I've just been to see the catering service of the regional hospitals and universities. They buy by open tender, and other public kitchens may order on the same contract, so plan for 1,000 a year. Staff get burned at the fryers and leave. They want a six-axis collaborative arm with a basket gripper, working beside people without a fence.

- **Load:** 10 kg of basket, food and oil on top of the gripper, at up to 1,300 mm working radius. Its centre of gravity lies up to 150 mm below the grip plate. Over the vats, 650 mm from the base axis, shaking doubles its weight.
- **Motion:** 120°/s at the two axes nearest the base, 180°/s at the others. Travel is ±360°, with ±160° at the elbow. Repeatability ±0.1 mm.
- **Room:** foot within a 220 mm circle, cable plug excepted. Facing forward, the arm stays within 450 mm to either side of the base axis.
- **Mass:** 45 kg at most with gripper; two people lift it in.
- **Bracket (exists):** four M8 threads and two 8 mm pins, all on a 170 mm circle.
- **Baskets (exist):** grip plate 85 × 30 × 9.5 mm, with a 90° notch 6 mm deep in each end.
- **Tool face:** ISO 9409-1-50-4-M6.
- **Cabinet (exists):** 48 V, 350 W usual draw, CAN and two stop lines, through one M23 plug.
- **Surroundings:** oil mist, 40 °C air, daily wiping with degreaser; IP54. Nothing loose for a basket to catch.
- **Safety:** ISO/TS 15066 for contact; stop function to ISO 13849 category 3. A power cut must drop neither arm nor basket.
- **Service:** the tender scores repair on site with hand tools, a board changed within 30 minutes, and spares for ten years.
- **Cost:** €8,500 to make, without cabinet.

We have our own machining, sheet metal and assembly, and regular suppliers for castings, forgings, extrusions, plastics, rubber, composites, electronics and drives.

**Design reasoning**

**What the basket asks of each axis**

The worst hold is the arm stretched level. The basket alone puts 10 × 9.81 × 1.30 = 128 N·m on the shoulder and, at 0.74 m, 73 N·m on the elbow. The arm's own weight roughly doubles both, so every gram beyond the shoulder counts.

Backlash decides the gear. A planetary stage with 3 arcmin of play would let the gripper wander 1.1 mm at 1,300 mm, against ±0.1 mm asked. I take strain-wave gears at 101:1, each with a crossed-roller output bearing and a frameless motor on the same axis.

One joint size throughout would be cheapest to tool. But a large joint weighs about 7.8 kg and a small one 2.2 kg. Three large ones at the wrist would add some 190 N·m at the shoulder. Six sizes would multiply tools and spares. Three sizes serve the cost aim: two large, one medium, three small, of which one housing has a branch 8 mm longer.

**A forearm beside the upper arm**

With both links in one plane, the forearm meets the upper arm before the elbow reaches 160°. I set the forearm 136 mm to the side, which leaves 39 mm between the skins near the elbow (136 − 54 − 43). The wrist then steps 133 mm back toward the base. Stepping outward would put J5 at 454 mm, already outside the 450 mm allowed. As laid out, with the gripper pointing inward or ahead, the widest point is J4's cap at 321 + 78 = 399 mm.

The links are 560 and 615 mm. With the 125 mm wrist offset they make 1,300 mm.

**Torque, axis by axis**

Rated torque is the lower of motor × 101 × 0.72 and the reducer's mean limit.

- **J1:** no gravity load. Stretched inertia is about 40 kg·m², so reaching 120°/s in 0.3 s takes 280 N·m; the peak is 433.
- **J2:** about 281 N·m if the whole arm weighs 36 kg, against 281 rated. There is no margin. The 433 N·m peak leaves 152 to lift with, so at full stretch reaching 120°/s takes 40 × 2.1 / 152 = 0.55 s.
- **J3:** about 137 against 138 N·m, peak 200.
- **J4 and J5:** the grip lies 248 mm from J5, so the basket asks 24 N·m, and about 28 with gripper and flange. They give 38, peak 68.
- **J6:** the plate's underside lies 59 mm off the axis, so tipping asks 98 N × (59 + 150) mm = 21 N·m of 38.

At full speed the motors turn at 2,020 rpm (large) and 3,030 rpm (the others), 76 to 84% of their no-load speeds.

The elbow's 92 mm stator needs 1.9 / (2π × 0.0315² × 0.020) = 15 kPa at the rotor's skin. The large 100 mm stator needs 21 kPa for 3.9 N·m, so its heating must be tested first.

The large output bearing has 6 mm rollers on a 100 mm circle. The stock reducer's rim is 142 mm. I order it at 132 mm, which holds the barrel to 144 mm and saves weight in two housings, the base and the arm's root.

Spring-applied brakes sit on the motor shafts: 4 N·m × 101 = 404 N·m at the shoulder, 202 at the elbow and 81 at the wrists.

**Castings that carry the torque**

An extruded upper arm at its 141 mm root diameter would weigh about 0.5 kg more than a tapered one, and would not meet the narrower elbow joint. Carbon tube would save weight, but spends the cost aim on layup and bonded inserts. I sand-cast both links hollow in A356 and turn outside and ends. The upper arm has walls of about 5.5 mm and sees about 12 MPa in bending at 433 N·m. The forearm has walls of about 4 mm and sees about 14 MPa at its 73 mm waist at 200 N·m.

Housings, elbow and base are gravity die castings in A356. At 1,000 to 2,000 of each a year, a steel mould costs less than milling from solid. Bearing, gear and stator seats are bored afterwards, and the skins painted for wiping.

Every seam is a spigot in a socket with radial screws under a rubber band. Link ends and output flanges are turned in 7075, because they hold the threads. The forearm's root has little to spare: twenty M3 screws hold an estimated 220 N·m by friction against 182 at peak.

The foot is 190 mm across. With 433 N·m tilting it along a diagonal, the M8 bolt there sees 433 / 0.17 = 2.5 kN.

**Wires and sensing through the middle**

External cables would catch baskets, so the wiring from joint to joint runs through hollow shafts and links. A wire tube fixed to each output passes through the rotor shaft. It shields the wires from the fast shaft and brings the output angle to the rear, where one board reads both magnetic rings. The output ring's 18 bits resolve 2π × 1,300 / 2¹⁸ = 0.03 mm at full reach. Both rings can be shifted ±0.7 mm, so the 0.4 mm reading gap is set with a feeler instead of by tight tolerances.

Through J1 and J2 each power pole is two 0.75 mm² PTFE cores. One turn over 0.18 m twists them 2,000°/m; they bear 2,110.

Two separate stop lines run from board to board. One alone feeds the brake coils, the other alone the gate supplies. Losing either stops the bridges and the gripper. Motor current and the difference between the two encoders reveal contact.

**Holding the basket**

An electric cylinder of 200 N, with a self-locking screw and 50 mm of stroke, is set to grip with 100 N, and keeps its grip without power. The fingers open to 91 mm for the 85 mm plate, and a 5 mm pin in each seats in a notch. They are milled from 304 stainless for hot oil and cleaning. Shaking puts 196 N on the fixed hook. At the pin hole its 7 mm toe sees 196 × 29 / (15 × 7² / 6) = 46 MPa.

A basket could catch the short lead from tool socket to gripper, so a smooth cover closes it in from plug to grommet. It is moulded in PA6, which bears hot splashes better than ABS, and four M3 screws free it for cleaning. With them it weighs about 35 g; a 26 mm bore through the gripper's adapter saves about 40. As that bore opens the gripper toward the tool flange, the adapter's spigot is set in the flange with sealant.

**Keeping oil out, and getting in**

A lip ring seals each turning seam, O-rings the fixed ones and foam gaskets the covers. The caps are moulded ABS. A face prises off to show four screws; behind the cap lie the cable plate and drive board on spacers. Thermal pads lead the large and medium bridges' heat into an aluminium carrier.

Each joint is built alone: motor and gear from the front, brake, code rings and boards from the back. J2 is first joined to the upper arm; then the arm goes together from the base outward, with wires threaded at each seam, and caps and gripper last.

**Check against the brief**

The scanner named below is not yet in the model that follows, and must be settled before it is released.

- **10 kg at 1,300 mm:** to be tested. By estimate J2 and J3 just carry it, so any excess weight beyond the shoulder takes them over their ratings. Both sums must be redone with weighed parts, and any excess taken off links or wrist. The radius counts to the load, so the controller bars poses that carry it further out. Tipping outward with J5's axis level would ask about 39 N·m of J4's 38, and up to about 48 in the worst pose, so it may last only seconds.
- **Double weight over the vats:** to be tested; by estimate about 280 of 433 N·m at the shoulder and 56 of 68 at the wrist, with the basket upright. At full stretch the peak torque allows only about 1.5 times.
- **Speeds and travel:** speeds to be tested under load. Each joint has its travel, but not in every pose: the controller keeps the links apart. The wires' twist has 5% in hand and needs a life test.
- **Repeatability:** to be tested. The flange sags an estimated 3.5 mm under full load, so positions are taught loaded.
- **Room:** foot met, 190 mm. The side limit is met, at 399 mm, only while the gripper points inward or ahead. Turned outward and open it reaches about 560 mm, a miss that the controller bars.
- **Mass:** met, 39.7 kg as the upper figure. The torques above rest on an estimated 36 kg; if the difference lies beyond the shoulder, J2 is overloaded.
- **Bracket, grip plate, tool face, M23 plug:** met in size: M8 and pin holes on 170 mm, a 91 mm mouth and 10 mm slots for 85 × 9.5 mm, M6 on 50 mm, an M23 thread. The plug's pin order must still be matched to the cabinet.
- **350 W, 40 °C, IP54:** to be tested.
- **Oil and degreaser:** not shown. Both can crack ABS, first at the strained snap hooks, so caps and key bezel must pass a soak test or be moulded in PBT.
- **Nothing loose:** met. The one lead outside, from tool socket to gripper, is clipped down and lies under a smooth screwed-on cover.
- **Contact and stop standards:** contact missed at full stretch and speed, the rest to be tested; category 3 also needs a fault analysis of the stop lines with the cabinet. At full stretch and speed the loaded arm carries ½ × 40 × 2.1² = 88 J, where ISO/TS 15066 allows a few at most. A safety scanner must slow it before anyone comes within reach; the safe speed is to be measured, and the scanner costed and tried in oil mist with the existing cabinet. The gripper's 200 N, 250 at its peak, is more than the 140 N allowed on a hand, so its driver is set to 100, which peaks at 125; the hold is to be tested. The key pad passes the forearm by only about 2 mm, a pinch point. The controller bars J4 and J5 from swinging it past; J4 keeps its full turn only with J5 turned aside, and J5 only with the wrist not folded back. The 39 mm between the links can trap a hand, which needs 100 (ISO 13854); the elbow's force there must be limited and measured.
- **Power cut:** met at rest: the brakes hold 404, 202 and 81 N·m against 281, 137 and 48, and the screw locks itself. Missed in motion: cut off at full stretch and full speed downward, the loaded arm sinks on by ½ × 40 × 2.1² / (404 − 281) = 0.7 rad, less what friction takes. The stopping distance is to be tested, and the speed limited there.
- **Board in 30 minutes:** to be tested.
- **Hand tools:** to be tried. Joints part at hex screws, but glued stators and pressed bearings need a workshop, so whole spare joints must be stocked.
- **Ten years of spares:** met only if the special large reducer, the motors and the boards' chips are stocked; bearings and screws are standard.
- **€8,500:** not costed; suppliers' quotes must come first. Three joint sizes and cast links and housings serve it.

design.py (build123d, millimetres) builds the pieces and their assembly, and ends with product, the parts list, where each made piece names the folder of its shop programs. Its other words: bodies: what moves as one, the first standing still; joins: how the copies of a body hold; joints: a tree, each at 0 in the pose drawn; stops: copies that meet at the end of a range; couples: gears, screws, belts and cables; order: each copy with the way it comes from, and how far; show: about six seconds of the product at work; stands: false if it is held, hung or bolted down; mounted: what a wall, door or bench holds; part_of: the larger machine; yearly: how many are made in a year; spec: the ratings, loads, sizes and flows of such a product; drives: what moves each axis; tools: tool points with their payload; unit: two parts of one bought reducer or screw; harnesses: wires and cables with their ends, holds and runs, cut to length. Part 1 of 3:

FILE: design.py
"""Six-axis collaborative arm, 10 kg and 1300 mm, with the basket gripper of a fryer station.

A joint module has its axis on z, the output toward -z, the cap toward +z and the branch along +x.
A seam has its origin in the middle of the blue band, and z pointing out of the socket.
"""

from collections import defaultdict
from functools import partial
from math import asin, atan2, cos, degrees, hypot, pi, radians, sin, sqrt, tan, tau
from types import SimpleNamespace as Sizes

from build123d import *


# ---------------------------------------------------------------- axes and pose
MOUNT_HEIGHT = 191
SHOULDER_HEIGHT = 172
UPPER_ARM = 560
FOREARM = 615
SIDE_OFFSET = 188  # J1 to J5
WRIST_STEP = 133  # forearm to J5: the key pad clears the forearm by about 2
WRIST_OFFSET = 125  # J4 to J6
FLANGE_OFFSET = 108  # J5 to the flange's face
SHOULDER_ANGLE, ELBOW_ANGLE, WRIST1_ANGLE, WRIST2_ANGLE, TOOL_ANGLE = 43, 119.5, -133, -4, -29.5  # from the upright zero pose

# ---------------------------------------------------------------- threads
PITCH = {2: 0.4, 2.5: 0.45, 3: 0.5, 4: 0.7, 5: 0.8, 6: 1, 8: 1.25}
HEAD = {2: 3.8, 2.5: 4.5, 3: 5.5, 4: 7, 5: 8.5, 6: 10, 8: 13}
KEY = {2: 1.5, 2.5: 2, 3: 2.5, 4: 3, 5: 4, 6: 5, 8: 6}
CLEAR = {2: 2.2, 2.5: 2.7, 3: 3.4, 4: 4.5, 5: 5.5, 6: 6.6, 8: 9}
SPOT = {2.5: 5, 3: 5.9, 4: 7.5, 5: 9, 6: 11, 8: 14}
POINT = 0.3  # length of a drill's point, in diameters


# ---------------------------------------------------------------- seams: a spigot in a socket, radial screws under the band
SPIGOT_PLAY, SLIP_FIT = 0.04, 0.015  # on the radius


def seam(name, radius, band, screw, length, count, spigot, nose, bore, phase=0.25, link_seat=26, play=SPIGOT_PLAY):
    s = Sizes(**locals())
    s.lip = radius - screw - 1.5  # outside of the socket's lip
    s.floor = -band / 2 - 1
    s.mouth = band / 2 + nose
    s.seat = s.lip - 0.3  # flats under the heads
    s.opening = spigot - 7
    s.pin = spigot - 3.5  # clocking dowel
    s.flats = s.angles = [(k + phase) * 360 / count for k in range(count)]
    s.groove = band / 2 + 0.2  # holds the sliding ring of a joint, or the O-ring of a link
    s.link_bore = spigot - 10
    s.link_circle, s.link_angles = spigot - 5.5, [a + 180 / count for a in s.angles[::2]]  # screws that hold a link end in its link
    s.thread = round(length - (s.seat - spigot) + 2 * PITCH[screw])
    return s


LARGE_SEAM = seam("Large", radius=70.5, band=10, screw=5, length=14, count=12, spigot=60, nose=4, bore=66)
ARM_SEAM = seam("Arm", radius=54, band=8, screw=4, length=12, count=12, spigot=45, nose=4, bore=50)
MEDIUM_SEAM = seam("Medium", radius=59, band=8, screw=4, length=12, count=12, spigot=50, nose=4, bore=55)
SMALL_SEAM = seam("Small", radius=43, band=6, screw=3, length=8, count=10, spigot=36, nose=3, bore=40)  # link seams take the joints' bands
# The forearm's root carries 182 N m at the elbow's peak torque. Its dry spigot is 20 deep and a close fit, and twenty M3 at 3 kN hold 220 N m by friction (0.2)
FORE_SEAM = seam("Fore", radius=SMALL_SEAM.radius, band=6, screw=3, length=10, count=28, spigot=35, nose=13, bore=40, phase=0, link_seat=34, play=SLIP_FIT)
FORE_SEAM.link_angles = FORE_SEAM.flats[2::4]
FORE_SEAM.angles = [a for a in FORE_SEAM.flats[1:] if a not in FORE_SEAM.link_angles]  # the dowel lies behind the first flat
SOCKET_FLOOR = 5  # thickness
GROOVE_DEPTH, GROOVE_WIDTH, CORD = 0.7, 2, 1.5  # the O-ring's cord is squeezed 20%
BAND_STRETCH, LIP_THICK, LIP_PRESS = 0.012, 0.9, 0.25  # the lip of a sliding ring stands this far out beyond the bore that it runs in
PIN, PIN_LENGTH, PIN_DEPTH, PIN_PROUD, TIGHT = 3, 8, 6, 3, 0.02  # pressed dowels sit in holes reamed this much under size, and a link's enter holes reamed as much over


# ---------------------------------------------------------------- joint modules in three sizes
def module(**sizes):
    j = Sizes(**sizes)
    s = j.seam
    j.housing = f"{j.name} housing"
    j.z_front = -j.out + s.band / 2
    j.z_face = -j.out + s.floor
    j.z_rigid = j.z_face + j.flange
    j.z_roller = j.z_rigid + j.rigid_width
    j.z_brim = j.z_roller + j.roller_width
    j.z_plate = j.z_brim + j.brim
    j.race_depth = j.roller * cos(radians(45))
    j.z_race = j.z_brim - 1 - RACE_LAND - j.race_depth  # the rollers run behind the threads of the inner ring
    j.z_cam = j.z_rigid + 1 + CAM_RECESS
    j.z_shoulder = j.z_plate + j.plate
    j.z_stator = j.z_shoulder + 2
    j.z_stack = j.z_stator + j.end_turn
    j.z_stack_end = j.z_stack + j.stack
    j.z_coil_end = j.z_stack_end + j.end_turn
    j.z_hub = j.z_coil_end - j.coil_lap  # the rear coils may reach over the rear bearing's boss
    j.z_web = j.z_hub + 5
    j.z_brake = j.z_web + 5
    j.z_carrier = j.z_brake + j.lower_post
    j.z_code = j.z_carrier - BOARD - READER - READ_GAP - CODE_THICK  # underside of the code rings
    j.z_shaft_end = j.z_code - CODE_SEAT - READ_TRAVEL - 0.3
    j.z_hub_screw = j.z_code - 4
    j.z_pocket = j.z_rigid - SEAL_WIDTH - 0.5  # floor of the seal's pocket in the output flange
    j.z_board = j.z_carrier + CARRIER + CARRIER_PAD
    j.z_cable_plate = j.z_board + BOARD + j.middle_post
    j.z_floor = j.top - FLOOR_DEPTH - CAP_WALL  # underside of the cap's floor
    j.z_rim = j.top - CAP_FACE - GASKET
    j.upper_post = round(j.z_floor - j.z_cable_plate - CABLE_PLATE, 1)
    j.sleeve = j.stator + j.wall
    j.shaft_end = j.shaft - 1
    j.gear_angles = [45 + (k + 0.5) * 360 / j.gear_screws for k in range(j.gear_screws)]
    j.gear_thread = 2 * s.screw + 3  # the tap runs out behind the housing's ring
    j.rib_angles = [a for k in range(j.gear_screws) if 80 < (a := 45 + k * 360 / j.gear_screws) < 280]
    j.output_angles = [a - 180 / s.count for a in s.angles]
    j.brake_circle = j.brake - 3.7
    j.motor_plug_x = [(k - (len(j.motor_plugs) - 1) / 2) * MOTOR_PLUG_PITCH for k in range(len(j.motor_plugs))]
    j.reading_screws = [(side * 16, -max(j.flat - 7, MOTOR_CODE[1] - 1.5)) for side in (-1, 1)]
    return j


BOARD, CARRIER, CARRIER_PAD, CABLE_PLATE, GROMMET = 1.6, 5, 3.4, 1.5, 0.5
BEARING_WIDTH, TUBE_BEARING_WIDTH, SEAL_WIDTH, SPRING_ROOM = 7, 4, 4, 1.5
# Each code ring has a master and a nonius track, with poles of 1.28 or 1.5 mm, whose field dies out within 2 mm. The motor's gives 19 bits a turn, the output's 18.
MOTOR_CODE, CODE_THICK, CODE_SEAT = (20.5, 28), 1.5, 1.2  # inner and outer radius; thickness of the ring, and of the hub under it
READER, READ_GAP, READ_INSET = 0.9, 0.4, 3.75  # height of a reading chip, its gap, and its middle from the ring's outer edge
# The gap is set once the carrier is screwed down: the motor's hub slides on its shaft, and the wire tube in the output flange, until both rings
# touch a plastic feeler of READ_GAP under the chips, and their set screws lock them there, to 0.05. The parts' tolerances add up to 0.66 at most.
READ_TRAVEL = 0.7  # each way
BORE_RING, SHAFT_RING, RING_PLAY = (2.3, 1.5, 0.6), (1.75, 1.2, 0.4), 0.05  # snap rings that locate the front bearing: width, thickness, depth of the groove
TUBE_BOSS, TUBE_BOSS_WALL, STUD = 6, 5, 6  # the output flange holds the wire tube by a set screw in its boss
LINER, LINER_BEND = 0.5, 0.6  # wall of the wire tube's liner, and the inner radius of its flares
GEAR_CORD, CARRIER_NOTCH, CARRIER_CHANNEL = 1, 9, 39
GAP_PAD, BRIDGE_INSET = (40, 7, 3), 15.5  # leads the heat of the motor bridge into the carrier; from the board's edge
MOTOR_PLUG_PITCH = 13.2
BUS_PINS = ["ENABLE_A", "CANH", "CANL", "ENABLE_B"]  # the data pair keeps the two stop lines apart
SHAFT_FLAT, JOURNAL_FIT = 0.6, 0.005
CAM_RECESS = 2.8  # in the wave generator's hub, for the circlip that holds it against the shaft's shoulder
STATOR_STEP = 1  # the shoulder behind the stator; the room for its coils is cut in the same set-up as its seat
ROTOR_RIM, ROTOR_WEB, ROTOR_HUB = 7, 3, (2, 12)  # the elbow's wide rotor is a cup: magnets with their back iron, web, and the hub's wall and length
SLEEVE_CHAMFER = 2.5  # cast on the back of the elbow's motor sleeve, which is wider than the housing's rim
RACE_LAND = 1  # beside the groove of the crossed rollers
CAP_WALL, CAP_FACE, FLOOR_DEPTH, CATCH_DEPTH, CATCH_RAMP = 2, 2.5, 6.5, 12.5, 0.2
FACE_RIM, FACE_CROWN = [(-CAP_FACE, 0), (-1.3, 0.005)], [(-1.3, 0.005), (-0.35, 0.33), (0, 0.65)]  # rim and cushion round the dish: height, and share of the way to the dish
DISH_WALL = [(-1, -1.7), (-0.88, -1.2), (-0.55, -0.65), (-0.18, -0.15), (0.02, 0.35)]  # blended into floor and cushion: height and step outward, in depths of the dish
FOAM, GASKET = 1.5, 1  # closed-cell foam, free and squeezed
PRY_NOTCH = 1.1  # at two opposite places the gasket under a face is set back this far, for a blade
POST_ANGLES, HOOK_ANGLES, BRAKE_ANGLES = (45, 135, 225, 315), (0, 90, 180, 270), (30, 150, 270)

# The large output bearing has 48 rollers of 6 x 6 on a circle of 100, and 3.5 of steel between groove and screw holes: it bears 2600 N m at rest (ISO 76), six times the peak tilting moment.
LARGE = module(
    name="Large", seam=LARGE_SEAM, branch_seam=LARGE_SEAM, out=92, branch=93, top=96,
    crown=72, z_crown=0, end=60.5, square=2.4, blend=15, z_cap=58, cap_tilt=20, dish=44, dish_depth=5, wall=4.5,
    gear=32, ratio=101, flex=40.5, rigid=54, rigid_width=14, diaphragm=55.5, race=50, roller=6, roller_width=23, brim=4, flange=16, plate=5,
    gear_circle=60.5, gear_screws=12, gear_length=40, output_circle=50, output_length=30, output_thread=8,
    stator=50, air_gap=32, stack=30, end_turn=6, coil_lap=0, shaft=15, bearing=21, oil_seal=18.5, tube=8.5, tube_stock=9, tube_bore=7, tube_bearing=11.5,
    shaft_bore=11.5, shaft_nose=13, output_code=(10.25, 17.25), pole=1.5,
    brake=35.5, brake_height=18, brake_screw=3, brake_length=20, leads=43, lead_hole=12, motor_plugs=("J5", "J8", "J9"), gauge=16, amps=18,
    brake_plug=-24, post=52, lower_post=29, middle_post=19, board=57, board_hole=8, flat=46, tie=22, power_plug=20, bus_plug=-22)
MEDIUM = module(
    name="Medium", seam=MEDIUM_SEAM, branch_seam=ARM_SEAM, out=85, branch=78, top=72,
    crown=60, z_crown=-25, end=49.5, square=2.5, blend=12, z_cap=35, cap_tilt=26, dish=37, dish_depth=4.5, wall=4,
    gear=25, ratio=101, flex=31.5, rigid=42.5, rigid_width=9, diaphragm=44, race=42.5, roller=4.5, roller_width=18, brim=3, flange=12, plate=4,
    gear_circle=50, gear_screws=12, gear_length=35, output_circle=37.5, output_length=25, output_thread=9.5,
    stator=46, air_gap=32, stack=20, end_turn=5, coil_lap=2, shaft=12.5, bearing=18.5, oil_seal=16, tube=8.5, tube_stock=9, tube_bore=7, tube_bearing=11.5,
    shaft_bore=9.5, shaft_nose=10.5, output_code=LARGE.output_code, pole=LARGE.pole,
    brake=28, brake_height=15, brake_screw=3, brake_length=16, leads=37.5, lead_hole=12, motor_plugs=("J5", "J8"), gauge=16, amps=13.5,
    brake_plug=-17.5, post=43, lower_post=26, middle_post=20, board=47.5, board_hole=8, flat=38, tie=19, power_plug=18, bus_plug=-20)
SMALL = module(
    name="Small", seam=SMALL_SEAM, branch_seam=SMALL_SEAM, out=65, branch=WRIST_OFFSET - 65, top=78,
    crown=44, z_crown=0, end=39.5, square=2.3, blend=12, z_cap=44, cap_tilt=26, dish=28, dish_depth=3.5, wall=3.5,
    gear=17, ratio=101, flex=21.5, rigid=30.5, rigid_width=7, diaphragm=31.5, race=30, roller=4, roller_width=15, brim=3, flange=11, plate=4,
    gear_circle=36.5, gear_screws=8, gear_length=30, output_circle=27, output_length=20, output_thread=6.5,
    stator=30, air_gap=19, stack=18, end_turn=4.5, coil_lap=0, shaft=10, bearing=16, oil_seal=13, tube=6, tube_stock=6.5, tube_bore=4.5, tube_bearing=9,
    shaft_bore=7, shaft_nose=8, output_code=(7.75, 15), pole=1.28,
    brake=23, brake_height=14, brake_screw=2.5, brake_length=16, leads=26.5, lead_hole=8, motor_plugs=("J5",), gauge=20, amps=3.3,
    brake_plug=-13.5, post=32.5, lower_post=25, middle_post=14, board=36.5, board_hole=6, flat=29, tie=14, power_plug=16, bus_plug=-13)
WRIST = Sizes(**{**vars(SMALL), "housing": "Wrist housing", "branch": WRIST_STEP - SMALL.out})  # J5: the small module with a longer branch

# ---------------------------------------------------------------- links: (share of the length, radius)
SHOULDER_OFFSET = LARGE.branch + LARGE.out
ELBOW_OFFSET = SIDE_OFFSET + WRIST_STEP - SHOULDER_OFFSET
ELBOW = Sizes(out=ELBOW_OFFSET - MEDIUM.out, branch=63, top=57, crown=59.5, z_crown=-10, end=MEDIUM.end, square=MEDIUM.square, wall=4, recess=44,
              blend_angle=88, blend_margin=0.5, blend_sink=0.4)  # the neck's blend runs out this far round the barrel, short of its ends, and under its skin
ELBOW.z_front, ELBOW.z_rim = -ELBOW.out + MEDIUM_SEAM.band / 2, ELBOW.top - CAP_FACE - GASKET
UPPER_TUBE = Sizes(root=LARGE_SEAM, tip=ARM_SEAM, start=LARGE.branch, stop=UPPER_ARM - MEDIUM.branch, tip_turn=180, wall=5.5, waist=[(0.2, 61.5), (0.4, 55), (0.6, 51.5), (0.8, 51.5)])
FORE_TUBE = Sizes(root=FORE_SEAM, tip=SMALL_SEAM, start=ELBOW.branch, stop=FOREARM - SMALL.branch, tip_turn=0, wall=4, waist=[(0.25, 38.3), (0.5, 36.5), (0.75, 38.8)])
LINK_FLANGE, LINK_GRIP, LINK_THREAD = 12, 28, 8.5  # the inner flange behind the bonded seat, which the link end is screwed to
LINK_WEB, LINK_HOLE, TIE_POST = 5, 22, 14.5  # web with its cable hole, and the post that the cable is tied to

# ---------------------------------------------------------------- base
FOOT, FOOT_HEIGHT, BOLT_CIRCLE, BOLT_SINK = 95, 15, 85, 2.5  # four M8 on a circle of 170
BASE_SEAM = SHOULDER_HEIGHT - LARGE.out
BASE_TOP = BASE_SEAM - LARGE_SEAM.band / 2
BASE_FLARE, BASE_RIB = (84, 74), (91, 77)  # radius on the foot and half way up
BASE_ROOM = [(66, 0), (64, BASE_TOP - 10), (LARGE_SEAM.opening, BASE_TOP - 1 - SOCKET_FLOOR)]
BASE_DOWEL, BASE_DOWEL_DEPTH = 8, 8  # reamed hole and slot
COVER, COVER_THICK, COVER_RECESS, COVER_CIRCLE, COVER_ANGLES = 76, 1.5, 5, 71, range(30, 360, 60)
BOSS_CIRCLE, BOSS_ANGLES, BOSS_Z, SADDLE = 59.5, (15, 165), 38, 13  # bosses of the tie mount and the earth screw; the mount's saddle from its screw
SOCKET_Y, SOCKET_Z, SOCKET_HOLE, SOCKET_SQUARE = 90, 31, 20, 19.8  # M23 flange receptacle

# ---------------------------------------------------------------- tool flange: ISO 9409-1-50-4-M6
FLANGE_FACE = SMALL.out - FLANGE_OFFSET
ISO_BOSS, ISO_BOSS_HEIGHT, ISO_RECESS, ISO_DEPTH, ISO_CIRCLE, ISO_PIN, ISO_THREAD = 31.5, 6.5, 15.75, 6.2, 25, 6, 8
TOOL_FLOOR, TOOL_SOCKET_Z, TOOL_SOCKET_SEAT = FLANGE_FACE + 13, -19, 42
TOOL_BOARD, TOOL_POST, TOOL_POST_HEIGHT, TOOL_POST_ANGLES, TOOL_TIE = 27.5, 23, 3, (20, 160, 270), 6
TOOL_PINS = ["RS485A", "RS485B", "DI2", "DI1", "+24V", "DO2", "DO1", "GND"]

# ---------------------------------------------------------------- key pad on the last cap; z from the cap's floor
BEZEL_TOP, BEZEL_RADIUS, PAD, LIGHT_RING, KEY_CIRCLE, KEY_SIZE, BUTTON_BOARD, HOOK = 11, 34.5, 19.3, 22.5, 27, (10, 5), 36, 9
SWITCH, KEY_SQUEEZE, KEY_WEB = 2.3, 0.1, 0.55  # room for a switch under each silicone key, the squeeze of its sealing collar, and its sloping web
KEY_PROUD, BEZEL_FEET, BEZEL_BARB = 1.5, 33.5, 0.8  # the bezel's feet stand on the button board at this radius
KEY_PINS = ["+3V3", "GND", "KEYS", "LIGHT"]
KEY_WAYS = 5  # the last way is empty: no other plug has five, so the bus with its 48 V fits neither socket of the key pad's lead

# ---------------------------------------------------------------- gripper: z from the flange's face, y down
GRIPPER, GRIPPER_BORE, ADAPTER, ADAPTER_SPIGOT, SPIGOT_LENGTH = 30, 25, 12, 19, 12
ADAPTER_BORE = 13  # saves the weight of the lead's cover
DOWEL_SEAT = ISO_DEPTH - 0.5  # reamed length of the flange's pin hole
DOWEL_SLOT, SLOT_DEPTH, SLOT_LEAD = (ISO_PIN + 1, ISO_PIN + TIGHT), 6.5, 0.3  # the spigot centres the adapter; a blind radial slot clocks it on the flange's dowel, and shuts that in
NOSE, NOSE_END, NOSE_SPIGOT, NOSE_SINK = 116, 144, 12, 15
NOSE_GROOVE = (GRIPPER - 0.5, 126, 127.2)  # radius, from and to
ACTUATOR, ACTUATOR_LENGTH, ACTUATOR_SCREWS, PUSH_ROD = 14, 78, 10, 4
GRIP_SHUT, GRIP_OPEN, FINGER_GAP = 0, 50, 25  # drawn shut; the cylinder's own stop leaves a finger's room between nose and yoke (ISO 13854)
WIPER, WIPER_WIDTH = 6, 3
GUIDE, GUIDE_ROD, GUIDE_LENGTH, BUSH, BUSH_LENGTH = (17, 7.5), 4, 130, 5, 12  # two bushes a rod, over the whole length of the nose
YOKE_Z, YOKE, FINGER_SCREWS = NOSE_END + FINGER_GAP, (50, 31, 12), 9.5
FINGER_WIDTH, FINGER_SEAT, FINGER_BOLTS = 20, 28, (110, 124)
FIXED_FINGER = [(28, 79, 1), (28, 131, 1), (49, 131, 2), (49, 90, 4.5), (59, 95, 4.5), (59, 131, 2), (66, 131, 2), (66, 94, 3), (52, 81, 2), (48, 79, 2)]  # y, z, radius
MOVING_FINGER = [(-15, 0, 1), (-15, 16, 3), (37, 16, 4.5), (41, 34, 3), (62, 34, 3), (67, 10, 3), (67, -9, 2), (59, -9, 2), (59, 0, 4.5),
                 (49, 0, 4.5), (49, -9, 2), (40, -9, 2), (40, 0, 4.5)]
# A pin crosses each finger's slot of 10. The basket's grip plate, 85 x 30 x 9.5 with 2 mm chamfers, has a 90 degree notch in each end: it enters the open mouth of 91,
# and the pins centre it in the notches and lock it by form, sideways and against yaw, with 3.6 of stroke to spare
GRIP_PLATE, GRIP_NOTCH = 85, 6  # length, and depth of each notch
GRIP_PIN, GRIP_PIN_LENGTH, GRIP_PIN_DEPTH = 5, 20, 22
FIXED_PIN, MOVING_PIN = (66, 100), (67, -4.5)  # y and z at which each goes into its finger
GRIP_CLAMP = round(GRIP_PLATE - 2 * GRIP_NOTCH + GRIP_PIN / sin(radians(45)) - (YOKE_Z + YOKE[2] + MOVING_PIN[1] - FIXED_PIN[1]), 1)
LEAD_Z, LEAD_HOLE, CLIP_Z, CABLE_X, CABLE_ANGLE, TOOL_CABLE = 98, 7, 48, 37, -9, 4
LEAD_COVER = [(-38, 45), (-31, 59.5), (10, 59.5), (96, 54), (113, 33)]  # z, and height of the ridge over the gripper's axis
LEAD_COVER_WALL, LEAD_COVER_FOOT, LEAD_COVER_SCREWS = 1.8, 3.5, (32, 88)  # thickness of wall and feet; z of the screws


# ================================================================ features
def polar(radius, angle):
    return radius * cos(radians(angle)), radius * sin(radians(angle))


def circle_of(radius, angles, z=0):
    return [Pos(*polar(radius, a), z) for a in angles]


def spokes(radius, angles, z=0):
    """Places on a cylinder, z pointing outward."""
    return [Rot(0, 0, a) * Pos(radius, 0, z) * Rot(0, 90, 0) for a in angles]


FLIP = Rot(180, 0, 0)


def flipped(places):
    return [p * FLIP for p in places]


def chamfered(profile):
    """The corners of a profile of (r, z) or (r, z, chamfer)."""
    points = []
    for before, (r, z, *size), after in zip(profile[-1:] + profile[:-1], profile, profile[1:] + profile[:1]):
        for other in (before, after) if size else ():
            share = size[0] / hypot(other[0] - r, other[1] - z)
            points.append((r + (other[0] - r) * share, z + (other[1] - z) * share))
        if not size:
            points.append((r, z))
    return points


def half_section(profile):
    with BuildSketch(Plane.XZ) as sketch:
        with BuildLine():
            Polyline(*chamfered(profile), close=True)
        make_face()
    return sketch.sketch


def turned(profile):
    with BuildPart() as part:
        revolve(half_section(profile), Axis.Z)
    return part.part


def ring_profile(inner, outer, z0, z1, edge=0):
    return [(r, z, edge) if edge and r else (r, z) for r, z in ((inner, z0), (outer, z0), (outer, z1), (inner, z1))]


def drilled(d, depth):
    return turned([(0, 1), (d / 2, 1), (d / 2, -depth), (0, -depth - POINT * d)])


def tapped(m, depth):
    core, floor = m - PITCH[m], depth + 2 * PITCH[m]
    return turned([(0, 0.5), (m / 2, 0.5), (m / 2, -depth), (core / 2, -depth), (core / 2, -floor), (0, -floor - POINT * core)])


def bored(d, depth):
    return turned(ring_profile(0, d / 2, -depth, 0))


def counterbored(m, sink, depth):
    return turned([(0, 0), (SPOT[m] / 2, 0), (SPOT[m] / 2, -sink), (CLEAR[m] / 2, -sink), (CLEAR[m] / 2, -depth), (0, -depth)])


def countersunk(m, depth):
    rim = 1.12 * m + 0.3
    return turned([(0, 1), (rim, 1), (rim, 0), (CLEAR[m] / 2, CLEAR[m] / 2 - rim), (CLEAR[m] / 2, -depth), (0, -depth)])


def cut(tool, places):
    add([p * tool for p in places], mode=Mode.SUBTRACT)


def rounded_square(angle, power):
    """Radius of a rounded square of half-width 1; power 2 is a circle."""
    return (abs(cos(angle)) ** power + abs(sin(angle)) ** power) ** (-1 / power)


def closed_curve(points):
    return Wire(Edge.make_spline(points, periodic=True, parameters=list(range(len(points) + 1))))


def section(plane, radius):
    """A closed curve on a plane, from its radius at each angle."""
    angles = [pi + tau * k / 24 for k in range(24)]
    return Face(closed_curve([plane.from_local_coords((radius(a) * cos(a), radius(a) * sin(a))) for a in angles]))


def barrel_radius(j, z, angle=0):
    """A barrel is round at its seam, swells a little, and ends as a rounded square."""
    z_end, radius = (j.z_front, j.seam.radius if j is not ELBOW else MEDIUM_SEAM.radius) if z < j.z_crown else (j.top - CAP_FACE, j.end * rounded_square(angle, j.square))
    return j.crown - (j.crown - radius) * ((z - j.z_crown) / (z_end - j.z_crown)) ** 2


def barrel(j, z0, z1, inset=0):
    with BuildPart() as part:
        loft([section(Plane.XY.offset(z), lambda a: barrel_radius(j, z, a) - inset) for z in (z0 + (z1 - z0) * k / 6 for k in range(7))])
    return part.part


def cap_plane(j):
    """The slanted face between housing and cap."""
    return Plane(Pos(0, 0, j.z_cap) * Rot(0, -j.cap_tilt, 0))


def branch_place(j):
    return Pos(j.branch, 0, 0) * Rot(0, 90, 0)


def add_socket(s, place):
    """The lip, bore, screw holes, groove and dowel hole of a seam, on the piece being built."""
    add(place * turned([(0, -s.band / 2), (s.lip, -s.band / 2), (s.lip, s.mouth, 0.4), (0, s.mouth)]))
    cut(turned([(0, s.floor - SOCKET_FLOOR - 0.5), (s.opening, s.floor - SOCKET_FLOOR - 0.5), (s.opening, s.floor), (s.spigot, s.floor),
                (s.spigot, s.mouth - 0.5), (s.spigot + 0.5, s.mouth), (0, s.mouth)]), [place])
    cut_socket_holes(s, place)


def cut_socket_holes(s, place):
    with BuildSketch() as flats:
        Circle(s.lip + 3)
        RegularPolygon(s.seat, s.count, major_radius=False, rotation=s.flats[0] + 180 / s.count, mode=Mode.SUBTRACT)
    extrude(place * flats.sketch, s.band / 2, both=True, mode=Mode.SUBTRACT)
    cut(bored(CLEAR[s.screw], s.seat - s.spigot + 2), [place * p for p in spokes(s.seat + 1, s.angles)])
    cut(turned(ring_profile(s.lip - GROOVE_DEPTH, s.lip + 1, s.groove, s.groove + GROOVE_WIDTH)), [place])
    cut(bored(PIN + 0.1, PIN_LENGTH / 2), [place * Pos(s.pin, 0, s.floor)])


def cut_spigot_holes(s, z):
    cut(tapped(s.screw, s.thread), spokes(s.spigot, s.angles, z))
    cut(drilled(PIN - TIGHT, PIN_DEPTH), [Pos(s.pin, 0, z + s.floor) * FLIP])


# ================================================================ castings
def housing_skin(j, stock=0):
    with BuildPart() as part:
        add(barrel(j, j.z_front, j.top))
        with Locations(Rot(0, 90, 0)):
            Cylinder(j.branch_seam.radius, j.branch - j.branch_seam.band / 2, align=(Align.CENTER, Align.CENTER, Align.MIN))
        fillet(part.faces().filter_by(GeomType.CYLINDER).edges().filter_by(GeomType.BSPLINE), j.blend)
        split(bisect_by=cap_plane(j).offset(stock), keep=Keep.BOTTOM)
    return part.part


def coil_room(j):
    """Inner and outer radius of the groove behind the stator's rear coils."""
    return j.bearing + 3, j.stator - STATOR_STEP


def motor_room(j, stock=0):
    """Seats of gear, stator and rear bearing."""
    z_spring, (boss, wall) = j.z_hub + BEARING_WIDTH + SPRING_ROOM, coil_room(j)
    return [(0, j.z_front - 5), (j.seam.bore - stock, j.z_front - 5), (j.seam.bore - stock, j.z_shoulder - stock),
            (j.stator - stock, j.z_shoulder - stock, 0.5), (j.stator - stock, j.z_stack_end - stock), (wall - stock, j.z_stack_end - stock),
            (wall - stock, j.z_web), (boss + stock, j.z_web), (boss + stock, j.z_hub - stock), (j.bearing - stock, j.z_hub - stock, 0.5),
            (j.bearing - stock, z_spring - stock), (j.bearing - 3, z_spring - stock), (j.bearing - 3, j.z_brake + 5), (0, j.z_brake + 5)]


def wire_room(j, stock=0):
    """The hollow between motor sleeve and skin, open to the branch and to the cap, less ribs and post bosses."""
    z_ring, z_back = j.z_shoulder + 2 * j.seam.screw + 1, j.z_brake + stock
    with BuildPart() as room:
        with Locations(Rot(0, 90, 0)):
            Cylinder(j.branch_seam.radius - j.wall - 0.5, j.branch + j.branch_seam.floor - SOCKET_FLOOR, align=(Align.CENTER, Align.CENTER, Align.MIN))
        revolve(half_section(ring_profile(0, j.seam.bore + j.wall, j.z_front - 5, z_ring)), Axis.Z, mode=Mode.SUBTRACT)
        add(barrel(j, z_ring, j.top + 2, j.wall))
        corner = (j.sleeve, z_back, SLEEVE_CHAMFER + stock) if j is MEDIUM else (j.sleeve, z_back)
        revolve(half_section([(0, z_ring), (j.sleeve, z_ring), corner, (0, z_back)]), Axis.Z, mode=Mode.SUBTRACT)
        with BuildSketch(Plane.XY.offset(z_ring)):
            with PolarLocations(j.post - 2, 4, POST_ANGLES[0]):
                SlotCenterToCenter(4, 7)
        extrude(amount=z_back - z_ring, mode=Mode.SUBTRACT)
        with BuildSketch(Plane.XY.offset(z_ring)):
            with Locations(*[Rot(0, 0, a) * Pos(j.crown - 8, 0) for a in j.rib_angles]):
                Rectangle(22, j.wall - 0.5)
        extrude(amount=j.z_web - z_ring, mode=Mode.SUBTRACT)
    return room.part


def make_housing(j):
    with BuildPart() as part:
        add(housing_skin(j))
        add(wire_room(j), mode=Mode.SUBTRACT)
        revolve(half_section(motor_room(j)), Axis.Z, mode=Mode.SUBTRACT)
        revolve(half_section([(0, j.z_front), (j.seam.bore + 0.5, j.z_front), (j.seam.bore - 0.5, j.z_front + 1), (0, j.z_front + 1)]), Axis.Z, mode=Mode.SUBTRACT)
        add_socket(j.branch_seam, branch_place(j))
        cut(tapped(j.seam.screw, j.gear_thread), flipped(circle_of(j.gear_circle, j.gear_angles, j.z_shoulder)))
        cut(tapped(3, 7), circle_of(j.post, POST_ANGLES, j.z_brake))
        cut(bored(j.brake_screw, j.z_brake - j.z_hub), circle_of(j.brake_circle, BRAKE_ANGLES, j.z_brake))
        cut(bored(j.lead_hole, j.z_brake - j.z_hub), [Pos(0, j.leads, j.z_brake)])
    return part.part


def neck_point(angle, share):
    """On the blend from the forearm's shoulder (share 0) into the elbow's barrel (share 1): a parabola in bearing, z and height over the barrel."""
    shoulder, (z, y) = ELBOW.branch - FORE_SEAM.band / 2, polar(FORE_SEAM.radius, angle)
    start = Vector(atan2(y, shoulder), z, hypot(shoulder, y) - barrel_radius(ELBOW, z, atan2(y, shoulder)))
    corner = Vector(asin(y / barrel_radius(ELBOW, z)), z, 0)
    along, across = polar(1, angle)
    foot = Vector(radians(ELBOW.blend_angle) * across, (ELBOW.z_rim + ELBOW.z_front) / 2 + along * ((ELBOW.z_rim - ELBOW.z_front) / 2 - ELBOW.blend_margin), -ELBOW.blend_sink)
    bearing, z, height = start * (1 - share) ** 2 + corner * 2 * share * (1 - share) + foot * share ** 2
    return *polar(barrel_radius(ELBOW, z, bearing) + height, degrees(bearing)), z


def elbow_skin():
    angles = range(180, 540, 15)
    rings = [closed_curve([neck_point(a, k / 5) for a in angles]) for k in range(6)]
    root = closed_curve([(0, *polar(FORE_SEAM.radius / 2, a)[::-1]) for a in angles])
    with BuildPart() as part:
        add(barrel(ELBOW, ELBOW.z_front, ELBOW.z_rim))
        add(Solid(Shell([Face(rings[0]), *Shell.make_loft(rings).faces(), *Shell.make_loft([rings[-1], root]).faces(), Face(root)])))
    return part.part


def elbow_room():
    with BuildPart() as room:
        add(barrel(ELBOW, ELBOW.z_front + 1 + SOCKET_FLOOR, ELBOW.top - CATCH_DEPTH, ELBOW.wall))
        with Locations(Pos(ELBOW.branch + FORE_SEAM.floor - SOCKET_FLOOR, 0, 0)):
            Box(20, 80, 120, align=(Align.MIN, Align.CENTER, Align.CENTER), mode=Mode.SUBTRACT)
        with Locations(Rot(0, 90, 0)):
            Cylinder(FORE_SEAM.radius - ELBOW.wall, ELBOW.branch + FORE_SEAM.floor - SOCKET_FLOOR, align=(Align.CENTER, Align.CENTER, Align.MIN))
    return room.part


ELBOW_SOCKET = Pos(0, 0, -ELBOW.out) * FLIP


def make_elbow():
    with BuildPart() as part:
        add(elbow_skin())
        add(elbow_room(), mode=Mode.SUBTRACT)
        add_socket(MEDIUM_SEAM, ELBOW_SOCKET)
        add_socket(FORE_SEAM, branch_place(ELBOW))
        extrude(Pos(0, 0, ELBOW.top) * window(MEDIUM), -CATCH_DEPTH - 1, mode=Mode.SUBTRACT)
        cut(bored(2 * ELBOW.recess, FLOOR_DEPTH - 0.5), [Pos(0, 0, ELBOW.top)])
    return part.part


def tube_length(t):
    return t.stop - t.start - (t.root.band + t.tip.band) / 2


def tube_body(t, inset=0):
    with BuildPart() as part:
        for share, radius in [(0, t.root.radius), *t.waist, (1, t.tip.radius)]:
            with BuildSketch(Plane.XY.offset(share * tube_length(t))):
                Circle(radius - inset)
        loft(ruled=inset > 0)
    return part.part


def link_seat(s, stock=0):
    """The bore at a link's end: room for the socket's lip and its O-ring, the bonded seat, and the inner flange."""
    r, back = s.lip + 0.5 - stock, s.link_seat + LINK_FLANGE + 1
    mouth = [(r, -3)] if stock else [(r + 0.5, -3), (r + 0.5, 0), (r, 0.6)]
    return [(0, -3), *mouth, (r, s.nose + 1 - stock), (s.spigot + 1.5 - stock, s.nose + 1 - stock, 0.5),
            (s.spigot + 1.5 - stock, s.link_seat - stock), (s.link_bore, s.link_seat - stock), (s.link_bore, back), (0, back)]


def tube_room(t, stock=0):
    with BuildPart() as room:
        add(tube_body(t, t.wall))
        split(bisect_by=Plane.XY.offset(t.root.link_seat + LINK_FLANGE), keep=Keep.TOP)
        split(bisect_by=Plane.XY.offset(tube_length(t) - t.tip.link_seat - LINK_FLANGE), keep=Keep.BOTTOM)
        add(turned(link_seat(t.root, stock)))
        add(Pos(0, 0, tube_length(t)) * FLIP * turned(link_seat(t.tip, stock)))
    return room.part


def tube_ends(t):
    return (t.root, Pos()), (t.tip, Pos(0, 0, tube_length(t)) * Rot(0, 0, t.tip_turn) * FLIP)


def link_threads(t):
    return [end * p for s, end in tube_ends(t) for p in flipped(circle_of(s.link_circle, s.link_angles, s.link_seat))]


def link_dowels(t):
    """Both holes lie in one plane through the axis and are reamed in one jig; they clock the link ends, and so set the two joints parallel."""
    return [end * Pos(s.pin, 0, s.link_seat) * FLIP for s, end in tube_ends(t)]


def make_link(t):
    with BuildPart() as part:
        add(tube_body(t))
        add(tube_room(t), mode=Mode.SUBTRACT)
        cut(tapped(4, LINK_THREAD), link_threads(t))
        cut(drilled(PIN + TIGHT, PIN_DEPTH), link_dowels(t))
    return part.part


def flare(radii, top):
    with BuildPart() as part:
        with BuildSketch(Plane.XZ):
            with BuildLine():
                ThreePointArc((radii[0], FOOT_HEIGHT), (radii[1], (FOOT_HEIGHT + BASE_TOP) / 2), (top, BASE_TOP))
                Polyline((top, BASE_TOP), (0, BASE_TOP), (0, FOOT_HEIGHT), (radii[0], FOOT_HEIGHT))
            make_face()
        revolve(axis=Axis.Z)
    return part.part


def base_skin():
    with BuildPart() as ribs:  # a pair of ribs, meeting at the top, stands round each bolt
        for angle in POST_ANGLES[:2]:
            with BuildSketch(Plane.YZ.rotated((0, 0, angle))):
                Polygon((-42, FOOT_HEIGHT), (42, FOOT_HEIGHT), (13, BASE_TOP), (-13, BASE_TOP), align=None)
            extrude(amount=FOOT, both=True)
        add(flare(BASE_RIB, LARGE_SEAM.radius), mode=Mode.INTERSECT)
    with BuildPart() as scallop:
        with BuildSketch(Plane.XY.offset(FOOT_HEIGHT)) as plan:
            Polygon((63, 0), (105, -34), (105, 34), align=None)
            fillet(plan.vertices().sort_by(Axis.X)[0], 17)
        extrude(amount=BASE_TOP - FOOT_HEIGHT, taper=-2)
    with BuildPart() as part:
        add(flare(BASE_FLARE, LARGE_SEAM.radius - 0.5))
        add(ribs.part)
        cut(scallop.part, [Rot(0, 0, a) for a in POST_ANGLES])
        revolve(half_section([(0, 0), (FOOT, 0), (FOOT - 0.5, FOOT_HEIGHT, 1), (0, FOOT_HEIGHT)]), Axis.Z)
        with BuildSketch(Plane.XY.offset(FOOT_HEIGHT)):  # pad of the socket
            with Locations((0, SOCKET_Y - 13)):
                RectangleRounded(38, 31, 3)
        extrude(amount=SOCKET_Z + 16 - FOOT_HEIGHT, taper=2)
    return part.part


SOCKET_PLACE = Pos(0, SOCKET_Y, SOCKET_Z) * Rot(-90, 0, 0)
SOCKET_SCREWS = [Pos(x * SOCKET_SQUARE / 2, y * SOCKET_SQUARE / 2) for x in (-1, 1) for y in (-1, 1)]
BASE_BOSSES = flipped(circle_of(BOSS_CIRCLE, BOSS_ANGLES, BOSS_Z))


def base_room():
    ceiling = BASE_ROOM[-1][1]
    with BuildPart() as room:
        revolve(half_section([(0, 0), *BASE_ROOM, (0, ceiling)]), Axis.Z)
        with BuildSketch(Plane.XY.offset(BOSS_Z)):
            with Locations(*[Rot(0, 0, a) * Pos(BOSS_CIRCLE + 5, 0) for a in BOSS_ANGLES]):
                SlotCenterToCenter(10, 10)
        extrude(amount=ceiling - BOSS_Z, taper=-2, mode=Mode.SUBTRACT)
    return room.part


def make_base():
    with BuildPart() as part:
        add(base_skin())
        add(base_room(), mode=Mode.SUBTRACT)
        cut(tapped(4, 10), BASE_BOSSES)
        add_socket(LARGE_SEAM, Pos(0, 0, BASE_SEAM))
        cut(counterbored(8, BOLT_SINK, FOOT_HEIGHT), circle_of(BOLT_CIRCLE, POST_ANGLES, FOOT_HEIGHT))
        cut(bored(2 * COVER + 1, COVER_RECESS), [FLIP])
        cut(tapped(3, 7), flipped(circle_of(COVER_CIRCLE, COVER_ANGLES, COVER_RECESS)))
        with BuildSketch():
            with Locations((BOLT_CIRCLE, 0)):
                Circle(BASE_DOWEL / 2)
            with Locations((-BOLT_CIRCLE, 0)):
                SlotCenterToCenter(2, BASE_DOWEL)
        extrude(amount=BASE_DOWEL_DEPTH, mode=Mode.SUBTRACT)
        with Locations((0, SOCKET_Y, FOOT_HEIGHT + 1)):
            Box(50, 5, 40, align=(Align.CENTER, Align.MIN, Align.MIN), mode=Mode.SUBTRACT)
        cut(bored(SOCKET_HOLE, 30), [SOCKET_PLACE])
        cut(tapped(2.5, 8.5), [SOCKET_PLACE * p for p in SOCKET_SCREWS])
    return part.part


# ================================================================ caps and bands
def snap_radius(j):
    return j.post - 7.5


def window(j, wider=0):
    """The opening that a face snaps into; its four flats clock the face."""
    with BuildSketch() as sketch:
        RectangleRounded(2 * (snap_radius(j) + wider), 2 * (snap_radius(j) + wider), snap_radius(j) + wider - HOOK / 2 - 0.2)
    return sketch.sketch


def pry_notch(angle):
    return PRY_NOTCH if abs(sin(angle)) < 0.1 else 0


def cap_body(j, inset=0):
    return barrel(j, j.z_cap - j.crown * tan(radians(j.cap_tilt)) - 3, j.z_floor + (CAP_WALL - inset) if inset else j.z_rim, inset)


def make_cap(j):
    rim, floor = j.z_rim, j.z_floor + CAP_WALL
    with BuildPart() as part:
        add(cap_body(j))
        add(cap_body(j, CAP_WALL), mode=Mode.SUBTRACT)
        loft([section(Plane.XY.offset(z), lambda a: barrel_radius(j, rim, a) - inset - pry_notch(a)) for z, inset in ((floor, 1.8), (rim + 1, 1.5))], mode=Mode.SUBTRACT)
        split(bisect_by=cap_plane(j).offset(GASKET), keep=Keep.TOP)
        extrude(Pos(0, 0, j.z_floor) * window(j, 1.6), j.top - CATCH_DEPTH - j.z_floor, taper=1.5)  # floor and screws lie under the face
        extrude(Pos(0, 0, j.top - CATCH_DEPTH) * window(j), CATCH_DEPTH, taper=-1, mode=Mode.SUBTRACT)
        cut(bored(CLEAR[3], CAP_WALL), circle_of(j.post, POST_ANGLES, floor))
    return part.part


def dish(j, drop=0, wider=0):
    """The rounded-square recess of a cap's face, whose top is z = 0."""
    with BuildPart() as part:
        loft([section(Plane.XY.offset(z * j.dish_depth - drop), lambda a: (j.dish + step * j.dish_depth + wider) * rounded_square(a, 2.9)) for z, step in DISH_WALL])
    return part.part


def snap_hooks(j, top, catch, barb=0.55):
    """Four hooks on the flats of the cap's window; their 65 degree catches let go when the face is prised off."""
    r = snap_radius(j) - 0.1
    with BuildPart() as hook:
        extrude(half_section([(r - 1.4, top), (r - 1.1, catch - 2.4), (r - 0.3, catch - 2.4), (r + barb, catch - 0.6),
                              (r + barb, catch - CATCH_RAMP), (r, catch + 0.05), (r, top)]), HOOK / 2, both=True)
        with BuildSketch(Plane.XY.offset(top)):
            Rectangle(3 * r, HOOK)
        extrude(amount=catch - 3 - top, taper=0.7, mode=Mode.INTERSECT)
    return [Rot(0, 0, a) * hook.part for a in HOOK_ANGLES]


def make_cap_face(j):
    with BuildPart() as part:
        for rows in (FACE_RIM, FACE_CROWN):
            loft([section(Plane.XY.offset(z), lambda a: j.end * rounded_square(a, j.square) - share * (j.end - j.dish)) for z, share in rows])
        add(dish(j, CAP_FACE, 1))
        add(snap_hooks(j, -2, -CATCH_DEPTH))
        add(dish(j), mode=Mode.SUBTRACT)
    return part.part


def gasket(edge):
    with BuildPart() as part:
        extrude(edge(0.1), FOAM, dir=(0, 0, 1))
        extrude(edge(3.3), FOAM, dir=(0, 0, 1), mode=Mode.SUBTRACT)
    return part.part


def make_cap_gasket(j):
    def edge(inset):
        def radius(a):
            r = j.crown
            for _ in range(8):
                p = cap_plane(j).from_local_coords((r * cos(a), r * sin(a)))
                r *= (barrel_radius(j, p.Z, radians(Vector(p.X, p.Y).get_angle(Vector(1, 0)))) - inset) / hypot(p.X, p.Y)
            return r
        return section(Plane.XY, radius)

    return gasket(edge)


def make_face_gasket(j):
    return gasket(lambda inset: section(Plane.XY, lambda a: j.end * rounded_square(a, j.square) - inset - pry_notch(a)))


def make_band(s):
    with BuildPart() as part:
        revolve(half_section(ring_profile(s.lip * (1 - BAND_STRETCH), s.radius, -s.band / 2, s.band / 2 - 0.3)), Axis.Z)
        with Locations(*spokes(s.seat + s.screw + 0.2, s.angles)):  # pockets over the screw heads
            Box(s.band + 2, HEAD[s.screw] + 0.6, s.screw + 2, align=(Align.CENTER, Align.CENTER, Align.MAX), mode=Mode.SUBTRACT)
    return part.part

def make_sliding_ring(s):
    """The joint's seal, as moulded: it is stretched into its groove, and its greased lip runs in the housing's bore and points outward."""
    root, heel, tip, z0, z1 = (s.lip - GROOVE_DEPTH) * (1 - BAND_STRETCH / 3), s.lip + 0.4, s.bore + LIP_PRESS, s.groove + 0.1, s.groove + GROOVE_WIDTH
    return turned([(root, z0), (heel, z0), (heel, z0 + 0.7), (s.bore - 0.2, z0 + 0.1), (tip, z0 + LIP_THICK), (heel, z1), (root, z1)])


KEY_PLACES = [Rot(0, 0, a) * Pos(KEY_CIRCLE, 0) * Rot(0, 0, 90) for a in POST_ANGLES]


def bezel_body(inset=0):
    rim = FLOOR_DEPTH - CAP_FACE
    rows = [(rim - inset, 0), ((rim + BEZEL_TOP) / 2 - inset / 2, 0.23), (BEZEL_TOP - inset, 1 - inset / 8)]
    with BuildPart() as part:
        loft([section(Plane.XY.offset(z), lambda a: (1 - share) * SMALL.end * rounded_square(a, SMALL.square) + share * BEZEL_RADIUS - inset) for z, share in rows])
    return part.part


def make_key_bezel():
    with BuildPart() as part:
        add(bezel_body())
        add(bezel_body(CAP_WALL), mode=Mode.SUBTRACT)
        add(snap_hooks(SMALL, BEZEL_TOP - 1, FLOOR_DEPTH - CATCH_DEPTH, BEZEL_BARB))
        with BuildSketch(Plane.XY.offset(FLOOR_DEPTH - CAP_FACE)):  # roots of the hooks
            with PolarLocations(snap_radius(SMALL), 4):
                Rectangle(1, HOOK)
        extrude(amount=BEZEL_TOP - 1 - FLOOR_DEPTH + CAP_FACE, taper=-1)
        with BuildSketch(Plane.XY.offset(BOARD)):
            with PolarLocations(BEZEL_FEET, 8, 22.5):
                Circle(0.9)
        extrude(amount=BEZEL_TOP - 1 - BOARD, taper=-1)
        with BuildSketch(Plane.XY.offset(BEZEL_TOP)):
            Circle(LIGHT_RING + 0.1)
            with Locations(*KEY_PLACES):
                SlotOverall(KEY_SIZE[0] + 0.4, KEY_SIZE[1] + 0.4)
        extrude(amount=-CAP_WALL, mode=Mode.SUBTRACT)
    return part.part


def make_key():
    def outline(z, inset):
        with BuildSketch(Plane.XY.offset(z)) as sketch:
            SlotOverall(KEY_SIZE[0] - 2 * inset, KEY_SIZE[1] - 2 * inset)
        return sketch.sketch

    stem, collar = BOARD + SWITCH, BEZEL_TOP - CAP_WALL + KEY_SQUEEZE
    with BuildPart() as part:
        extrude(outline(collar, 0), BEZEL_TOP + KEY_PROUD - collar)
        fillet(part.edges().group_by(Axis.Z)[-1], 0.7)
        extrude(outline(collar, -1), -1.2)  # collar under the bezel, stem, and the web that springs over the switch
        extrude(outline(stem, 0.5), collar - stem)
        loft([outline(BOARD, -0.1), outline(stem, 0.5)])
        loft([outline(BOARD, KEY_WEB - 0.1), outline(stem, KEY_WEB + 0.5)], mode=Mode.SUBTRACT)
    return part.part


def make_guide_pad():
    collar = LIGHT_RING_PROFILE[0][1] + KEY_SQUEEZE
    with BuildPart() as part:
        with BuildSketch(Plane.XZ):
            with BuildLine():
                RadiusArc((0, BEZEL_TOP + 2), (PAD - 0.8, BEZEL_TOP + 0.8), 140)
                Polyline((PAD - 0.8, BEZEL_TOP + 0.8), (PAD, BEZEL_TOP), (PAD, collar), (PAD + 1.2, collar), (PAD + 1.2, BOARD), (PAD - 2, BOARD),
                         (PAD - 2.3, BEZEL_TOP - 1.5), (2.5, BEZEL_TOP - 0.5), (2, BOARD + SWITCH), (0, BOARD + SWITCH), (0, BEZEL_TOP + 2))
            make_face()
        revolve(axis=Axis.Z)
    return part.part


LIGHT_RING_PROFILE = [(PAD + 0.2, BOARD + 1.5), (LIGHT_RING + 0.8, BOARD + 1.5), (LIGHT_RING + 0.8, BEZEL_TOP - CAP_WALL), (LIGHT_RING - 0.1, BEZEL_TOP - CAP_WALL),
                      (LIGHT_RING - 0.1, BEZEL_TOP + 0.3, 0.3), (PAD + 0.2, BEZEL_TOP + 0.3)]


def make_light_ring():
    return turned(LIGHT_RING_PROFILE)


# ================================================================ turned and milled pieces of a joint
def output_flange_profile(j):
    r, boss, end, pocket = j.seam.spigot - SPIGOT_PLAY, j.tube + TUBE_BOSS_WALL, j.z_face - TUBE_BOSS, j.shaft_nose + SEAL_WIDTH
    return [(j.tube, end, 0.3), (boss, end, 0.5), (boss, j.z_face), (r, j.z_face, 0.6), (r, j.z_rigid + 2, 0.3), (j.rigid + 0.01, j.z_rigid + 2, 0.4), (j.rigid + 0.01, j.z_rigid),
            (pocket, j.z_rigid, 0.4), (pocket, j.z_pocket), (j.tube, j.z_pocket, 0.3)]


def tube_screw(j, radius):
    return spokes(radius, [180], j.z_face - TUBE_BOSS / 2)


def make_output_flange(j):
    m = j.seam.screw
    with BuildPart() as part:
        revolve(half_section(output_flange_profile(j)), Axis.Z)
        cut(counterbored(m, m + 0.5, j.flange), flipped(circle_of(j.output_circle, j.output_angles, j.z_face)))
        cut_spigot_holes(j.seam, -j.out)
        cut(bored(3, TUBE_BOSS_WALL + 1), tube_screw(j, j.tube + TUBE_BOSS_WALL))
    return part.part


def wire_tube_span(j):
    return j.z_face - TUBE_BOSS, j.z_carrier + CARRIER


def wire_tube_profile(j):
    (start, end), seat = wire_tube_span(j), j.tube - SLIP_FIT
    return [(j.tube_bore, start, 0.4), (seat, start, 0.3), (seat, j.z_pocket + READ_TRAVEL), (j.tube_stock, j.z_pocket + READ_TRAVEL),
            (j.tube_stock, j.z_code - CODE_SEAT), (seat, j.z_code - CODE_SEAT), (seat, end, 0.3), (j.tube_bore, end, 0.4)]


def make_wire_tube(j):
    return turned(wire_tube_profile(j))


def make_liner(j):
    """Thin PTFE tube, flared hot over both mouths of the wire tube, so that the wires touch no metal and no edge."""
    (start, end), outer, rim = wire_tube_span(j), j.tube_bore, j.tube - 0.2
    inner = outer - LINER
    with BuildPart() as part:
        with BuildSketch(Plane.XZ) as wall:
            Polygon((inner, start - LINER), (rim, start - LINER), (rim, start), (outer, start), (outer, end), (rim, end), (rim, end + LINER), (inner, end + LINER), align=None)
            fillet(wall.vertices().group_by(Axis.X)[1], LINER_BEND)
            fillet(wall.vertices().group_by(Axis.X)[0], LINER_BEND + LINER)
        revolve(axis=Axis.Z)
    return part.part


def shaft_flats(j):
    """From and to of the flats that drive the wave generator, and the brake disc and code hub."""
    return (j.z_rigid + 1, j.z_roller + 4), (j.z_brake, j.z_shaft_end)


def rotor_shaft_profile(j):
    (front, cam_end), (_, rear) = shaft_flats(j)
    journal, seat, collar = j.shaft + JOURNAL_FIT, j.shaft + 1.73, j.shaft + 3.5
    return [(j.shaft_bore, j.z_pocket + 0.5), (j.shaft_nose, j.z_pocket + 0.5, 0.5), (j.shaft_nose, front),
            (j.shaft_end - SLIP_FIT, front, 0.4), (j.shaft_end - SLIP_FIT, cam_end), (journal, cam_end, 0.4), (journal, j.z_shoulder),
            (seat, j.z_shoulder), (seat, j.z_stack - 3), (collar, j.z_stack - 3, 0.3), (collar, j.z_stack - 1), (seat, j.z_stack - 1), (seat, j.z_hub, 0.3), (journal, j.z_hub),
            (journal, j.z_brake - 2, 0.4), (j.shaft_end - SLIP_FIT, j.z_brake - 2), (j.shaft_end - SLIP_FIT, rear, 0.4), (j.shaft_bore, rear, 0.3)]


def shaft_groove(j):
    """Radius, from and to."""
    return j.shaft - SHAFT_RING[2], j.z_shoulder - BEARING_WIDTH - SHAFT_RING[1] - RING_PLAY, j.z_shoulder - BEARING_WIDTH


def cam_groove(j):
    return j.shaft_end - SHAFT_RING[2], j.z_cam - SHAFT_RING[1] - RING_PLAY, j.z_cam


def plate_groove(j):
    return j.bearing + BORE_RING[2], j.z_shoulder, j.z_shoulder + BORE_RING[1] + RING_PLAY


def make_rotor_shaft(j):
    with BuildPart() as part:
        revolve(half_section(rotor_shaft_profile(j)), Axis.Z)
        for groove in (shaft_groove(j), cam_groove(j)):
            revolve(half_section(ring_profile(j.shaft + 1, *groove)), Axis.Z, mode=Mode.SUBTRACT)
        for (z0, z1), short in zip(shaft_flats(j), (1, 0)):
            with Locations((j.shaft_end - SHAFT_FLAT, 0, z0)):
                Box(2, 20, z1 - z0 - short, align=(Align.MIN, Align.CENTER, Align.MIN), mode=Mode.SUBTRACT)
    return part.part


def seal_z(j):
    return j.z_shoulder - BEARING_WIDTH - 2 - SEAL_WIDTH


def bearing_plate_profile(j):
    """The gear is turned before its screws are tightened, and centres the plate within its play."""
    rim, hub, land, floor = j.seam.bore - SPIGOT_PLAY, j.bearing + 3, j.oil_seal - 0.7, j.z_shoulder - BEARING_WIDTH
    return [(j.oil_seal, seal_z(j), 0.4), (hub, seal_z(j), 0.5), (hub, j.z_plate), (rim, j.z_plate, 0.3), (rim, j.z_shoulder, 0.6), (hub, j.z_shoulder),
            (hub, j.z_shoulder + 3.5, 0.3), (j.bearing, j.z_shoulder + 3.5, 0.4), (j.bearing, floor), (land, floor), (land, floor - 2), (j.oil_seal, floor - 2)]


def make_bearing_plate(j):
    with BuildPart() as part:
        revolve(half_section(bearing_plate_profile(j)), Axis.Z)
        revolve(half_section(ring_profile(j.bearing - 1, *plate_groove(j))), Axis.Z, mode=Mode.SUBTRACT)
        cut(bored(CLEAR[j.seam.screw], j.plate), circle_of(j.gear_circle, j.gear_angles, j.z_shoulder))
    return part.part


def motor_hub_profile(j):
    """Bored through, so that it slides on the shaft when the reading gap is set."""
    z, (inner, rim), boss = j.z_code, MOTOR_CODE, j.shaft_end + 2.5
    return [(j.shaft_end, z - 11, 0.3), (boss, z - 11, 0.3), (boss, z - 6), (rim, z - 6, 0.3), (rim, z), (inner - 0.02, z), (inner - 0.02, z + 1.2, 0.3),
            (inner - 2, z + 1.2), (inner - 2, z - 1.9), (j.shaft_end, z - 1.9, 0.3)]


def make_motor_hub(j):
    thread_start = j.shaft_end + 6
    with BuildPart() as part:
        revolve(half_section(motor_hub_profile(j)), Axis.Z)
        cut(drilled(CLEAR[2.5], MOTOR_CODE[1] - thread_start), spokes(MOTOR_CODE[1], [0], j.z_hub_screw))
        cut(bored(2.5, 6.5), spokes(thread_start, [0], j.z_hub_screw))
    return part.part


def output_hub_profile(j):
    z, (inner, rim) = j.z_code, j.output_code
    return [(j.tube, z - CODE_SEAT), (rim, z - CODE_SEAT), (rim, z), (inner - 0.02, z), (inner - 0.02, z + 1.4, 0.3), (j.tube, z + 1.4)]


def make_output_hub(j):
    return turned(output_hub_profile(j))


def carrier_profile(j):
    top, seat = CARRIER + CARRIER_PAD, j.tube_bearing - TIGHT / 2
    return [(seat, 0, 0.3), (j.board, 0), (j.board, top), (j.post - 3, top), (j.post - 3, CARRIER),
            (j.tube_bearing - 1, CARRIER), (j.tube_bearing - 1, TUBE_BEARING_WIDTH), (seat, TUBE_BEARING_WIDTH)]


def carrier_flat(j):
    return max(round(j.post * cos(radians(45)) + 4), SMALL.flat)


def make_board_carrier(j):
    with BuildPart() as part:
        revolve(half_section(carrier_profile(j)), Axis.Z)
        Box(2 * carrier_flat(j), 2 * carrier_flat(j), 30, mode=Mode.INTERSECT)
        if j.name == SMALL.name:  # room for the reading board's plug, and for the pins of the power plugs
            cut(bored(2 * CARRIER_NOTCH, 10), [Pos(0, -j.flat) * FLIP])
            with Locations(Pos(0, 0, CARRIER), Pos(0, 0, CARRIER) * Rot(0, 0, 90)):
                Box(2 * j.board, CARRIER_CHANNEL, CARRIER_PAD, align=(Align.CENTER, Align.CENTER, Align.MIN), mode=Mode.SUBTRACT)
        cut(bored(CLEAR[3], 10), flipped(circle_of(j.post, POST_ANGLES)))
        cut(tapped(2, CARRIER + 0.5), flipped([Pos(x, y) for x, y in j.reading_screws]))
    return part.part


def cable_slot(j, wider=0):
    with BuildSketch() as sketch:
        with Locations(((11 - j.tie) / 2, 0)):
            SlotOverall(j.tie + 3 + 2 * wider, 14 + 2 * wider)
    return sketch.sketch


def make_cable_plate(j):
    with BuildPart() as part:
        with BuildSketch():
            for angle in POST_ANGLES[:2]:
                SlotCenterToCenter(2 * j.post, 8, rotation=angle)
            with Locations(((14 - j.tie - 5) / 2, 0)):
                RectangleRounded(14 + j.tie + 5, 2 * j.tie + 8, 3)
            add(cable_slot(j, GROMMET), mode=Mode.SUBTRACT)
            with Locations((-j.tie, -5.5), (-j.tie, 5.5)):  # slots for the tie
                RectangleRounded(4, 2, 0.6, mode=Mode.SUBTRACT)
            with Locations(*circle_of(j.post, POST_ANGLES)):
                Circle(CLEAR[3] / 2, mode=Mode.SUBTRACT)
        extrude(amount=CABLE_PLATE)
    return part.part


def link_end_profile(s):
    step, end, inside = s.mouth + 1.5, s.band / 2 + s.link_seat, s.spigot - s.thread - 4
    return [(LINK_HOLE / 2, s.floor, 1), (s.spigot - s.play, s.floor, 0.6), (s.spigot - s.play, step), (s.spigot + 1.45, step, 0.3), (s.spigot + 1.45, end, 0.6),
            (s.link_bore, end, 0.5), (s.link_bore, step), (inside, step - 4), (inside, s.floor + LINK_WEB), (LINK_HOLE / 2, s.floor + LINK_WEB, 1)]


def link_end_length(s):
    return s.band / 2 + s.link_seat - s.floor


def link_end_dowel(s):
    return Pos(s.pin, 0, s.band / 2 + s.link_seat)


def make_link_end(s):
    with BuildPart() as part:
        revolve(half_section(link_end_profile(s)), Axis.Z)
        cut_spigot_holes(s, 0)
        cut(drilled(PIN - TIGHT, PIN_DEPTH), [link_end_dowel(s)])
        cut(counterbored(4, link_end_length(s) - LINK_GRIP, link_end_length(s)), flipped(circle_of(s.link_circle, s.link_angles, s.floor)))
        cut(bored(3, LINK_WEB), [Pos(TIE_POST, 0, s.floor + LINK_WEB)])
    return part.part
